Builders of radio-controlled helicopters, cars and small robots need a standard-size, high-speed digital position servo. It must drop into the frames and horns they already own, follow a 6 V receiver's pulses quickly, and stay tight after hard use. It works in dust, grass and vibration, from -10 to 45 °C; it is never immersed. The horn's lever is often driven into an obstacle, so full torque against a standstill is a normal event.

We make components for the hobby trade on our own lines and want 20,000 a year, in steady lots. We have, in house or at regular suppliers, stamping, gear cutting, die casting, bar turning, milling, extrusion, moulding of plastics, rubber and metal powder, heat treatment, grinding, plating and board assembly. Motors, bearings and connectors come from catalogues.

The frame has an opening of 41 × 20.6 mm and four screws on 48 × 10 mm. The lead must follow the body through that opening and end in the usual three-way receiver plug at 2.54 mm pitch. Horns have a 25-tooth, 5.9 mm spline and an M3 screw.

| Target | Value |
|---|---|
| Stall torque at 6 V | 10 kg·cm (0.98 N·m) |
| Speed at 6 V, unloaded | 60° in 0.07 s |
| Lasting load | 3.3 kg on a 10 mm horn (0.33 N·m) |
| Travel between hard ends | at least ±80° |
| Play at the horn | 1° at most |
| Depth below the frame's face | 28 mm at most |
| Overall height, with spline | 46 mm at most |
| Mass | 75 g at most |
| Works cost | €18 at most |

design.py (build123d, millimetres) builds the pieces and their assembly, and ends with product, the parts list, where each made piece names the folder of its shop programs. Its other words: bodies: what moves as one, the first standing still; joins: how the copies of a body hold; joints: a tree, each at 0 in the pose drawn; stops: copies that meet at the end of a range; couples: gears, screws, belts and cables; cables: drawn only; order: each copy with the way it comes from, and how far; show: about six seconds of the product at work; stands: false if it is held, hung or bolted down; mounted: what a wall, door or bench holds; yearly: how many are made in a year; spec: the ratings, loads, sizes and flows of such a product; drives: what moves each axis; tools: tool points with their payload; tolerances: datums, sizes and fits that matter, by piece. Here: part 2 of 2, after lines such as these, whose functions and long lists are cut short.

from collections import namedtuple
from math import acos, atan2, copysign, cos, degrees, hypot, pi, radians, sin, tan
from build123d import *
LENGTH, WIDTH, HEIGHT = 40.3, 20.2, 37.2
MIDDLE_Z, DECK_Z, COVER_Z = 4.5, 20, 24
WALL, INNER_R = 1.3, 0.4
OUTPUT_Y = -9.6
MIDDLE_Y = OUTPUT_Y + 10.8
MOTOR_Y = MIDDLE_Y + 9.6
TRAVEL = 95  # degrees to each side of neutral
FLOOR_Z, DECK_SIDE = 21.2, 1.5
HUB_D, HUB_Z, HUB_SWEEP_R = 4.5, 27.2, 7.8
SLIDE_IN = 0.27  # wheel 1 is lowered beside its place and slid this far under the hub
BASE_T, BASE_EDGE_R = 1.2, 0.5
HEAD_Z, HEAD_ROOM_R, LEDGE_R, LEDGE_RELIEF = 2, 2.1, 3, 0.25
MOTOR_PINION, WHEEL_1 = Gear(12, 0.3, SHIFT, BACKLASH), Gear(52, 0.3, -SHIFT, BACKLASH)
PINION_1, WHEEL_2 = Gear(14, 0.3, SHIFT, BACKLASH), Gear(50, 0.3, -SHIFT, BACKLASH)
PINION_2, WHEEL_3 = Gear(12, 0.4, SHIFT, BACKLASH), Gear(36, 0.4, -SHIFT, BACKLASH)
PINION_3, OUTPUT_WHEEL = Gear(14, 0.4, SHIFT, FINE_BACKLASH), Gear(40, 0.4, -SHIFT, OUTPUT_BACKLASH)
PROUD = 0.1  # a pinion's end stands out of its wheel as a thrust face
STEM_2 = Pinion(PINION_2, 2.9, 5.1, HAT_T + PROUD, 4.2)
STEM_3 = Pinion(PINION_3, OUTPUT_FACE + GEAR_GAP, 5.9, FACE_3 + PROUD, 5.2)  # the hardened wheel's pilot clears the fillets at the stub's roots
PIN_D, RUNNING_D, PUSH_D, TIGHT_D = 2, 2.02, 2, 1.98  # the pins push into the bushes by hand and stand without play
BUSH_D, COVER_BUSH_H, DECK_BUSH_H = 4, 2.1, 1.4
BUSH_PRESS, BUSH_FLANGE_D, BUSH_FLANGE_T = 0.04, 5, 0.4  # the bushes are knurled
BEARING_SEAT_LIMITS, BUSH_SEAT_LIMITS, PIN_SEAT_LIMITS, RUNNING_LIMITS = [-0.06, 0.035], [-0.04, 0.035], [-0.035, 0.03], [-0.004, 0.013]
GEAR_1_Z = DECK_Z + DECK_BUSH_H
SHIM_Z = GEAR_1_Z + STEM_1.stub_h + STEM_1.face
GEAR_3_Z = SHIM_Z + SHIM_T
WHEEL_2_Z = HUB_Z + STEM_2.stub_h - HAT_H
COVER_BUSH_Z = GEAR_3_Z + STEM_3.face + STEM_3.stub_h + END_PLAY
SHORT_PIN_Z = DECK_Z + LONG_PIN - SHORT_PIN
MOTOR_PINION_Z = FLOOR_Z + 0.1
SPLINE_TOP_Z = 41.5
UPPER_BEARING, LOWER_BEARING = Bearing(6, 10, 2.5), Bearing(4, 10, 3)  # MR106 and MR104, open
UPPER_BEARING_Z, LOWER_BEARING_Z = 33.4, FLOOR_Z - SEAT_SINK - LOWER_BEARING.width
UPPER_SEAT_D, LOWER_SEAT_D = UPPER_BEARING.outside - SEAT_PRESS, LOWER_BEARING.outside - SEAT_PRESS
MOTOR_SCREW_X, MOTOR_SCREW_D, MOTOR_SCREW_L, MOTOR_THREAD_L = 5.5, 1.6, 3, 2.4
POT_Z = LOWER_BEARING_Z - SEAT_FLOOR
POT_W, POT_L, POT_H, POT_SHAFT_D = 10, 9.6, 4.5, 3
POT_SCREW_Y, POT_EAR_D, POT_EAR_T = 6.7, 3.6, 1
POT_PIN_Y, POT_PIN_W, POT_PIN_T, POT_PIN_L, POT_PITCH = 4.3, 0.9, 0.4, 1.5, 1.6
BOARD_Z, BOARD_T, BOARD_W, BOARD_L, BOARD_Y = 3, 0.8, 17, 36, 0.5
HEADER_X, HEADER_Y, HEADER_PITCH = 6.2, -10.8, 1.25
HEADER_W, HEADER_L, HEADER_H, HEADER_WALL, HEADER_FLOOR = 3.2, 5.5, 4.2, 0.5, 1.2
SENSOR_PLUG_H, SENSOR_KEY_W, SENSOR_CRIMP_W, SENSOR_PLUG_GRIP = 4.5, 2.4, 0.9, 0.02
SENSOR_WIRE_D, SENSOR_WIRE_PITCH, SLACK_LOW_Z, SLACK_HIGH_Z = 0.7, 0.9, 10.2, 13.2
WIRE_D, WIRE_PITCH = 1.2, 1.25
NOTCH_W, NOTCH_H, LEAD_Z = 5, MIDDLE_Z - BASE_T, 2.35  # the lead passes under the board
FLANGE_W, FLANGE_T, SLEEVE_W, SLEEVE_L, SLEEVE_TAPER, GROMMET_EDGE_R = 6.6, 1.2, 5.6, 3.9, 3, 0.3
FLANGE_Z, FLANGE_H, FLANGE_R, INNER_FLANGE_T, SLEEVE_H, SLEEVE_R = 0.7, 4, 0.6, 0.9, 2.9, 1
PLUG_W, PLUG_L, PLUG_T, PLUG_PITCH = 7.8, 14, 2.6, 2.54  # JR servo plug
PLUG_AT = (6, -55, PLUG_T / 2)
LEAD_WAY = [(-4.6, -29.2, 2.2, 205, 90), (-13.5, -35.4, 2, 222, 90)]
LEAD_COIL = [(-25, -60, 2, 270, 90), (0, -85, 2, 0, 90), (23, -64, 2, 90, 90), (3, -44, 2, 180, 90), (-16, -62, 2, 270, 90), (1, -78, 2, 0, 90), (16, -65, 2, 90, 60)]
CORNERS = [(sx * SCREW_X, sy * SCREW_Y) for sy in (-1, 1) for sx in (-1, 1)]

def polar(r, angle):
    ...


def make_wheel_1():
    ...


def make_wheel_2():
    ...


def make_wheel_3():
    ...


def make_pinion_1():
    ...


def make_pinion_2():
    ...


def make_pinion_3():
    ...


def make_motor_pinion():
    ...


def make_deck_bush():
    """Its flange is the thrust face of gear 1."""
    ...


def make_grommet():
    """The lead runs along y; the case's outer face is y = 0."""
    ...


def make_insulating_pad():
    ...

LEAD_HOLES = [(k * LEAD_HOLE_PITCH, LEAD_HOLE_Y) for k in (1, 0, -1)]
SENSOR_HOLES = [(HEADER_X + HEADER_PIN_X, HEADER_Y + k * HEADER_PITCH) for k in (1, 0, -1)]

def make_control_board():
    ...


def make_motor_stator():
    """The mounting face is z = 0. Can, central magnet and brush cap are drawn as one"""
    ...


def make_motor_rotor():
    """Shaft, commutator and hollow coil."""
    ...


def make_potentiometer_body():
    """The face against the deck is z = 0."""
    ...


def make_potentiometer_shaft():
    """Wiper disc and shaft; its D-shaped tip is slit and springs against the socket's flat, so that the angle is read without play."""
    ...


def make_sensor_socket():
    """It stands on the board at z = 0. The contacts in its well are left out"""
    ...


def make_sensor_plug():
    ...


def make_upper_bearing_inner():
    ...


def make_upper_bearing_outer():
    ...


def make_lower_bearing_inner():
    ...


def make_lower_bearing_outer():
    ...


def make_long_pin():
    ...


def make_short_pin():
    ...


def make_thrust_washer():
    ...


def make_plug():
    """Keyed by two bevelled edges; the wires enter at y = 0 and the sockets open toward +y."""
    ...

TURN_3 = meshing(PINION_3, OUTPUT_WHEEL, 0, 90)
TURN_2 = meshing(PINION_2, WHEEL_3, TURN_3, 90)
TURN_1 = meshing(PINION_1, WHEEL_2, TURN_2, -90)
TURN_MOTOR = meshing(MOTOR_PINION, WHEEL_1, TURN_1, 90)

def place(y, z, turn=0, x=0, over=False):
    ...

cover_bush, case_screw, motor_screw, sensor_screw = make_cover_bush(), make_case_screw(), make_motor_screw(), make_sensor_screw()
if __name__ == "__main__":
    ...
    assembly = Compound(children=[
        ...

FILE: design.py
        place(OUTPUT_Y, UPPER_BEARING_Z) * make_upper_bearing_inner(),  # Upper bearing inner ring-1
        place(OUTPUT_Y, UPPER_BEARING_Z) * make_upper_bearing_outer(),  # Upper bearing outer ring-1
        place(OUTPUT_Y, LOWER_BEARING_Z) * make_lower_bearing_inner(),  # Lower bearing inner ring-1
        place(OUTPUT_Y, LOWER_BEARING_Z) * make_lower_bearing_outer(),  # Lower bearing outer ring-1
        place(MIDDLE_Y, GEAR_3_Z + STEM_3.face + STEM_3.stub_h, TURN_3, over=True) * make_pinion_3(),  # Pinion 3-1
        place(MIDDLE_Y, GEAR_3_Z + STEM_3.face, TURN_3) * make_wheel_3(),  # Wheel 3-1
        place(MOTOR_Y, HUB_Z, TURN_2) * make_pinion_2(),  # Pinion 2-1
        place(MOTOR_Y, WHEEL_2_Z, TURN_2) * make_wheel_2(),  # Wheel 2-1
        place(MIDDLE_Y, GEAR_1_Z, TURN_1) * make_pinion_1(),  # Pinion 1-1
        place(MIDDLE_Y, GEAR_1_Z + PROUD, TURN_1) * make_wheel_1(),  # Wheel 1-1
        place(MIDDLE_Y, SHIM_Z) * make_thrust_washer(),  # Thrust washer-1
        place(MOTOR_Y, MOTOR_PINION_Z, TURN_MOTOR) * make_motor_pinion(),  # Motor pinion-1
        place(MIDDLE_Y, DECK_Z) * make_long_pin(),  # Long pin-1
        place(MOTOR_Y, SHORT_PIN_Z) * make_short_pin(),  # Short pin-1
        place(MIDDLE_Y, DECK_Z) * make_deck_bush(),  # Deck bush-1
        *[place(y, COVER_BUSH_Z) * cover_bush for y in (MIDDLE_Y, MOTOR_Y)],  # Cover bush
        place(MOTOR_Y, DECK_Z) * make_motor_stator(),  # Motor stator-1
        place(MOTOR_Y, DECK_Z) * make_motor_rotor(),  # Motor rotor-1
        *[place(MOTOR_Y, FLOOR_Z, x=side * MOTOR_SCREW_X) * motor_screw for side in (-1, 1)],  # Motor screw
        place(OUTPUT_Y, POT_Z) * make_potentiometer_body(),  # Potentiometer body-1
        place(OUTPUT_Y, POT_Z) * make_potentiometer_shaft(),  # Potentiometer shaft-1
        *[place(OUTPUT_Y + side * POT_SCREW_Y, POT_Z - POT_H, over=True) * sensor_screw for side in (-1, 1)],  # Sensor screw
        place(0, BOARD_Z) * make_control_board(),  # Control board-1
        place(HEADER_Y, BOARD_Z + BOARD_T, x=HEADER_X) * make_sensor_socket(),  # Sensor socket-1
        place(HEADER_Y, BOARD_Z + BOARD_T + HEADER_FLOOR, x=HEADER_X) * make_sensor_plug(),  # Sensor plug-1
        place(0, BASE_T) * make_insulating_pad(),  # Insulating pad-1
        place(-LENGTH / 2, LEAD_Z) * make_grommet(),  # Lead grommet-1
        Location(PLUG_AT, (0, 0, 90)) * make_plug(),  # Plug-1
        *[place(y, HEAD_Z, x=x, over=True) * case_screw for x, y in CORNERS],  # Case screw
    ])

UP, DOWN = [0, 0, 1], [0, 0, -1]
NYLON = {"material": "PA6-GF30", "finish": "#1c1d22 plastic"}
GEAR_STEEL = {"material": "alloy steel 42CrMo4", "finish": "steel"}  # pinions 52 HRC, wheel 45; at stall pinion 3 has 1380 MPa on its flanks and 280 at its roots
ALUMINIUM = {"material": "aluminium 7075-T6", "finish": "aluminium"}
BRASS = {"material": "brass C360", "finish": "brass"}
MOTOR = "coreless DC motor 17 x 16, 6 V, 1.3 ohm, 20800 rpm, 12 mN m stall"
POTENTIOMETER = "servo potentiometer 5 kohm, 220 degrees, split D shaft"
UPPER, LOWER = "ball bearing MR106 open 6 x 10 x 2.5", "ball bearing MR104 open 4 x 10 x 3"


def hinge(name, moves, y, z, **more):
    return {"name": name, "type": "hinge", "on": "case", "moves": moves, "at": [0, y, z], "axis": UP, **more}


def mesh(follows, drive, pinion, wheel, between):
    return {"follows": follows, "drive": drive, "ratio": -wheel.teeth / pinion.teeth, "between": between}


def limited(d, y, z, limits):
    return {"at": [d / 2, y, z], "size": limits}


def put(*copies, way=UP, travel=20):
    return {"put": list(copies), "from": way, "travel": travel}


def group(name, *steps):
    return {"group": name, "steps": list(steps)}


def lead_core(k, finish):
    """One core of the 265 mm lead: from under its hole in the board through the grommet, then on edge in a loose coil to the plug."""
    side, (hole_x, hole_y) = 1 - k, LEAD_HOLES[k]
    across = side * WIRE_PITCH
    mouth = -LENGTH / 2 - FLANGE_T - SLEEVE_L
    way = [([hole_x, hole_y, LEAD_Z], [0, -1, 0]), ([across, WALL + INNER_FLANGE_T - LENGTH / 2, LEAD_Z], [0, -1, 0]), ([across, mouth, LEAD_Z], [0, -1, 0])]
    for x, y, z, heading, twist in LEAD_WAY + LEAD_COIL:
        out_x, out_y = polar(across * cos(radians(twist)), heading + 90)
        way.append(([x + out_x, y + out_y, z + across * sin(radians(twist))], [*polar(1, heading), 0]))
    way.append(([PLUG_AT[0], PLUG_AT[1] - side * PLUG_PITCH, PLUG_AT[2]], [-1, 0, 0]))
    return {"d": WIRE_D, "finish": finish, "through": [["case", at, direction] for at, direction in way]}


def sensor_wire(k, finish):
    """One of the sensor's wires, 25 mm long: down from its pin, up beside the potentiometer and over into the plug. The slack lets the board hang 20 mm below its place."""
    pin_x, pin_y, plug_y = (k - 1) * POT_PITCH, OUTPUT_Y + POT_PIN_Y, SENSOR_HOLES[k][1]
    lane, high = HEADER_X + (2 - k) * SENSOR_WIRE_PITCH, SLACK_HIGH_Z - (2 - k) * SENSOR_WIRE_D
    dip, across, along = (lane - pin_x) / 2, (HEADER_X - lane) / 2, (plug_y - pin_y) / 2
    way = [([pin_x, pin_y, POT_Z - POT_H - POT_PIN_L], DOWN), ([pin_x + dip, pin_y, SLACK_LOW_Z - dip], [1, 0, 0]), ([lane, pin_y, SLACK_LOW_Z], UP), ([lane, pin_y, high], UP),
           ([lane + across, pin_y + along, high + hypot(across, along)], [across, along, 0]), ([HEADER_X, plug_y, high], DOWN),
           ([HEADER_X, plug_y, BOARD_Z + BOARD_T + HEADER_FLOOR + SENSOR_PLUG_H], DOWN)]
    return {"d": SENSOR_WIRE_D, "finish": finish, "through": [["case", at, direction] for at, direction in way]}


product = {
    "name": "CS-1257TG coreless metal gear servo",
    "yearly": 20000,
    "pieces": {
        "Top cover": {"folder": "top_cover", **NYLON},
        "Gear deck": {"folder": "gear_deck", **NYLON},
        "Bottom cover": {"folder": "bottom_cover", **NYLON},
        "Middle case": {"folder": "middle_case", "material": "aluminium 6063-T6", "finish": "#c9814f anodised aluminium"},
        "Label": {"folder": "label", "material": "PET", "finish": "#0a0606 plastic"},
        "Dust ring": {"folder": "dust_ring", "material": "rubber NBR", "finish": "black rubber"},
        "Lead grommet": {"folder": "lead_grommet", "material": "rubber NBR", "finish": "black rubber"},
        "Insulating pad": {"folder": "insulating_pad", "material": "PET", "finish": "white plastic"},
        "Output gear": {"folder": "output_gear", "material": "stainless steel 420", "finish": "stainless steel"},
        "Pinion 1": {"folder": "pinion_1", **GEAR_STEEL},
        "Pinion 2": {"folder": "pinion_2", **GEAR_STEEL},
        "Pinion 3": {"folder": "pinion_3", **GEAR_STEEL},
        "Wheel 1": {"folder": "wheel_1", **ALUMINIUM},
        "Wheel 2": {"folder": "wheel_2", **ALUMINIUM},
        "Wheel 3": {"folder": "wheel_3", **GEAR_STEEL},
        "Motor pinion": {"folder": "motor_pinion", **BRASS},
        "Cover bush": {"folder": "cover_bush", **BRASS},
        "Deck bush": {"folder": "deck_bush", **BRASS},
        "Control board": {"folder": "control_board", "material": "FR4", "finish": "red plastic"},
        "Motor stator": {"bought": MOTOR, "material": "steel", "finish": "zinc steel", "grams": 18,
                         "threads": [{"male": False, "d": MOTOR_SCREW_D, "pitch": 0.35, "from": [side * MOTOR_SCREW_X, 0, 0], "to": [side * MOTOR_SCREW_X, 0, -MOTOR_THREAD_L]} for side in (-1, 1)]},
        "Motor rotor": {"bought": MOTOR, "material": "steel", "finish": "copper", "grams": 3},
        "Potentiometer body": {"bought": POTENTIOMETER, "material": "PBT-GF30", "finish": "#1f4f8f plastic", "grams": 1.2},
        "Potentiometer shaft": {"bought": POTENTIOMETER, "material": "acetal (POM)", "finish": "white plastic", "grams": 0.2},
        "Upper bearing inner ring": {"bought": UPPER, "material": "bearing steel 100Cr6", "finish": "steel", "grams": 0.25},
        "Upper bearing outer ring": {"bought": UPPER, "material": "bearing steel 100Cr6", "finish": "steel", "grams": 0.45},
        "Lower bearing inner ring": {"bought": LOWER, "material": "bearing steel 100Cr6", "finish": "steel", "grams": 0.3},
        "Lower bearing outer ring": {"bought": LOWER, "material": "bearing steel 100Cr6", "finish": "steel", "grams": 0.7},
        "Long pin": {"bought": "needle roller DIN 5402 2 x 13.8, G2, sort 0/-2", "material": "bearing steel 100Cr6", "finish": "steel"},  # shut in between the cradle's wall and the cover
        "Short pin": {"bought": "needle roller DIN 5402 2 x 9.8, G2, sort 0/-2", "material": "bearing steel 100Cr6", "finish": "steel"},
        "Stop pin": {"bought": "heavy coiled spring pin ISO 8748 2 x 5", "material": "spring steel", "finish": "steel"},
        "Thrust washer": {"bought": "bronze shim washer 2.1 x 3.5 x 0.2", "material": "phosphor bronze", "finish": "bronze"},  # 0.1 or 0.3 thick where a lot's end play asks for it
        "Sensor socket": {"bought": "Molex PicoBlade 53047-0310 header, 3 pins at 1.25 mm", "material": "PA6", "finish": "white plastic", "grams": 0.1},
        "Sensor plug": {"bought": "Molex PicoBlade 51021-0300 plug, 3 crimped sockets at 1.25 mm", "material": "PA6", "finish": "white plastic", "grams": 0.05},
        "Case screw": {"bought": "TAPPING 2x28", "finish": "blackened steel"},
        "Motor screw": {"bought": "ISO7045 M1.6x3"},
        "Sensor screw": {"bought": "TAPPING 1.7x5"},
        "Plug": {"bought": "JR servo plug, 3 crimped sockets at 2.54 mm", "material": "PA6", "finish": "black plastic", "grams": 0.6},
    },
    "bodies": {
        "case": ["Gear deck-1"],
        "output": ["Output gear-1", "Stop pin-1", "Upper bearing inner ring-1", "Lower bearing inner ring-1", "Potentiometer shaft-1"],
        "gear 3": ["Pinion 3-1", "Wheel 3-1", "Thrust washer-1"],
        "gear 2": ["Pinion 2-1", "Wheel 2-1"],
        "gear 1": ["Pinion 1-1", "Wheel 1-1"],
        "rotor": ["Motor rotor-1", "Motor pinion-1"],
    },
    "joins": [
        ["Pinion 1-1", "Wheel 1-1", "press"], ["Pinion 2-1", "Wheel 2-1", "press"], ["Pinion 3-1", "Wheel 3-1", "press"],
        ["Motor pinion-1", "Motor rotor-1", "press"], ["Stop pin-1", "Output gear-1", "press"],
        ["Deck bush-1", "Gear deck-1", "press"], ["Short pin-1", "Gear deck-1", "press"],
        ["Cover bush-1", "Top cover-1", "press"], ["Cover bush-2", "Top cover-1", "press"], ["Dust ring-1", "Top cover-1", "press"],
        ["Upper bearing outer ring-1", "Top cover-1", "press"], ["Lower bearing outer ring-1", "Gear deck-1", "press"],
        ["Potentiometer shaft-1", "Output gear-1", "press"],  # a sprung tip that parts by hand
        ["Control board-1", "Motor stator-1", "solder"], ["Sensor socket-1", "Control board-1", "solder"], ["Sensor plug-1", "Sensor socket-1", "press"],
        ["Label-1", "Top cover-1", "glue"], ["Insulating pad-1", "Bottom cover-1", "glue"],
    ],
    "joints": [
        hinge("output", "output", OUTPUT_Y, UPPER_BEARING_Z, range=[-TRAVEL, TRAVEL]),
        hinge("gear 3", "gear 3", MIDDLE_Y, GEAR_3_Z),
        hinge("gear 2", "gear 2", MOTOR_Y, HUB_Z),
        hinge("gear 1", "gear 1", MIDDLE_Y, GEAR_1_Z),
        hinge("rotor", "rotor", MOTOR_Y, DECK_Z),
    ],
    "stops": [{"joint": "output", "at": side * TRAVEL, "between": ["Stop pin-1", "Top cover-1"]} for side in (-1, 1)],
    "couples": [
        mesh("gear 3", "output", PINION_3, OUTPUT_WHEEL, ["Pinion 3-1", "Output gear-1"]),
        mesh("gear 2", "gear 3", PINION_2, WHEEL_3, ["Pinion 2-1", "Wheel 3-1"]),
        mesh("gear 1", "gear 2", PINION_1, WHEEL_2, ["Pinion 1-1", "Wheel 2-1"]),
        mesh("rotor", "gear 1", MOTOR_PINION, WHEEL_1, ["Motor pinion-1", "Wheel 1-1"]),
    ],
    "drives": [{"joint": "output", "by": ["Motor stator-1", "Motor rotor-1"], "rated": 0.33, "peak": 0.98, "speed": 857, "brake": False}],
    "tools": [{"on": "Output gear-1", "at": [0, OUTPUT_Y, SPLINE_TOP_Z], "payload_kg": 3.3}],
    # Supply: 6 V from the receiver, 4.6 A at stall, through the red and brown cores to J1 and the bridge Q1 to Q4; the motor's terminals stand in the board at M1.
    # Logic: 3.3 V, 5 mA, from regulator U2 to controller U1 and, through J2 and the sensor's three wires, to the potentiometer. The orange core brings the pulse to U1.
    # Stall: when the wiper stops following the drive, U1 cuts the duty back to a third within two seconds, which spares the motor's coil.
    # C8 and C9 on the board suppress the brushes. There is no brake and no stop button: the drive stops when the receiver's supply is cut.
    "cables": [*(lead_core(k, finish) for k, finish in enumerate(("#e0900f plastic", "#c0201e plastic", "#4a2a20 plastic"))),
               *(sensor_wire(k, finish) for k, finish in enumerate(("red plastic", "white plastic", "black plastic")))],
    "order": [
        put("Gear deck-1"),
        put("Deck bush-1", "Short pin-1"),
        put("Lower bearing inner ring-1", "Lower bearing outer ring-1"),
        group("motor", put("Motor stator-1", "Motor rotor-1"), put("Motor pinion-1")),
        put("@motor", way=DOWN),
        put("Motor screw-1", "Motor screw-2"),  # set with thread locker
        put("Potentiometer body-1", "Potentiometer shaft-1", way=DOWN),
        put("Sensor screw-1", "Sensor screw-2", way=DOWN),
        put("Middle case-1", way=DOWN, travel=30),
        # The sensor's plug is pushed into its socket with the board held below the case; the board then goes onto the post and the motor's terminals
        group("board", put("Control board-1"), put("Sensor socket-1"), put("Sensor plug-1")),
        put("@board", way=DOWN),
        # Grommet and plug come with the board, on the lead that is threaded, soldered and glued beforehand
        put("Lead grommet-1", way=DOWN),
        put("Plug-1"),
        group("gear 1", put("Wheel 1-1"), put("Pinion 1-1")),
        {"put": ["@gear 1"], "path": [[0, -SLIDE_IN, 0], [0, 0, 20]]},
        put("Long pin-1"),
        put("Thrust washer-1"),
        group("output", put("Output gear-1"), put("Stop pin-1")),
        put("@output"),
        group("gear 2", put("Wheel 2-1"), put("Pinion 2-1")),
        put("@gear 2"),
        group("gear 3", put("Pinion 3-1"), put("Wheel 3-1")),
        put("@gear 3"),  # teeth and pins are then greased
        group("top", put("Top cover-1"), put("Cover bush-1", "Cover bush-2", way=DOWN), put("Upper bearing inner ring-1", "Upper bearing outer ring-1", way=DOWN), put("Dust ring-1")),
        put("@top"),
        group("bottom", put("Bottom cover-1"), put("Insulating pad-1")),
        put("@bottom", way=DOWN),
        put(*[f"Case screw-{k}" for k in range(1, 5)], way=DOWN, travel=35),
        put("Label-1"),
    ],
    "show": [{"move": {"output": 60}, "seconds": 1}, {"move": {"output": -90}, "seconds": 1.8}, {"move": {"output": 90}, "seconds": 2}, {"move": {"output": 0}, "seconds": 1.2}],
    "tolerances": {
        "Gear deck": {"features": [limited(LOWER_SEAT_D, OUTPUT_Y, LOWER_BEARING_Z + LOWER_BEARING.width / 2 - DECK_Z, BEARING_SEAT_LIMITS),
                                   limited(BUSH_D - BUSH_PRESS, MIDDLE_Y, (DECK_BUSH_H - BUSH_FLANGE_T) / 2, BUSH_SEAT_LIMITS),
                                   limited(TIGHT_D, MOTOR_Y, (SHORT_PIN_Z + HUB_Z) / 2 - DECK_Z, PIN_SEAT_LIMITS)]},
        "Top cover": {"features": [limited(UPPER_SEAT_D, OUTPUT_Y, UPPER_BEARING_Z + UPPER_BEARING.width / 2 - COVER_Z, BEARING_SEAT_LIMITS),
                                   *(limited(BUSH_D - BUSH_PRESS, y, COVER_BUSH_Z + COVER_BUSH_H / 2 - COVER_Z, BUSH_SEAT_LIMITS) for y in (MIDDLE_Y, MOTOR_Y))]},
        "Pinion 2": {"features": [limited(RUNNING_D, 0, STEM_2.stub_h, RUNNING_LIMITS)]},
        "Pinion 3": {"features": [limited(RUNNING_D, 0, STEM_3.stub_h, RUNNING_LIMITS)]},
    },
    "stands": False,
    "mounted": ["Top cover-1"],
    "spec": {"grams": 64, "volts": 6, "mates": [["Output gear-1", "M3"]],
             "loads": [{"joint": "output", "newton_metres": 0.98}, {"on": "Output gear-1", "newtons": 98, "way": [1, 0, 0], "at": [0, OUTPUT_Y, SPLINE_TOP_Z]}]},
}
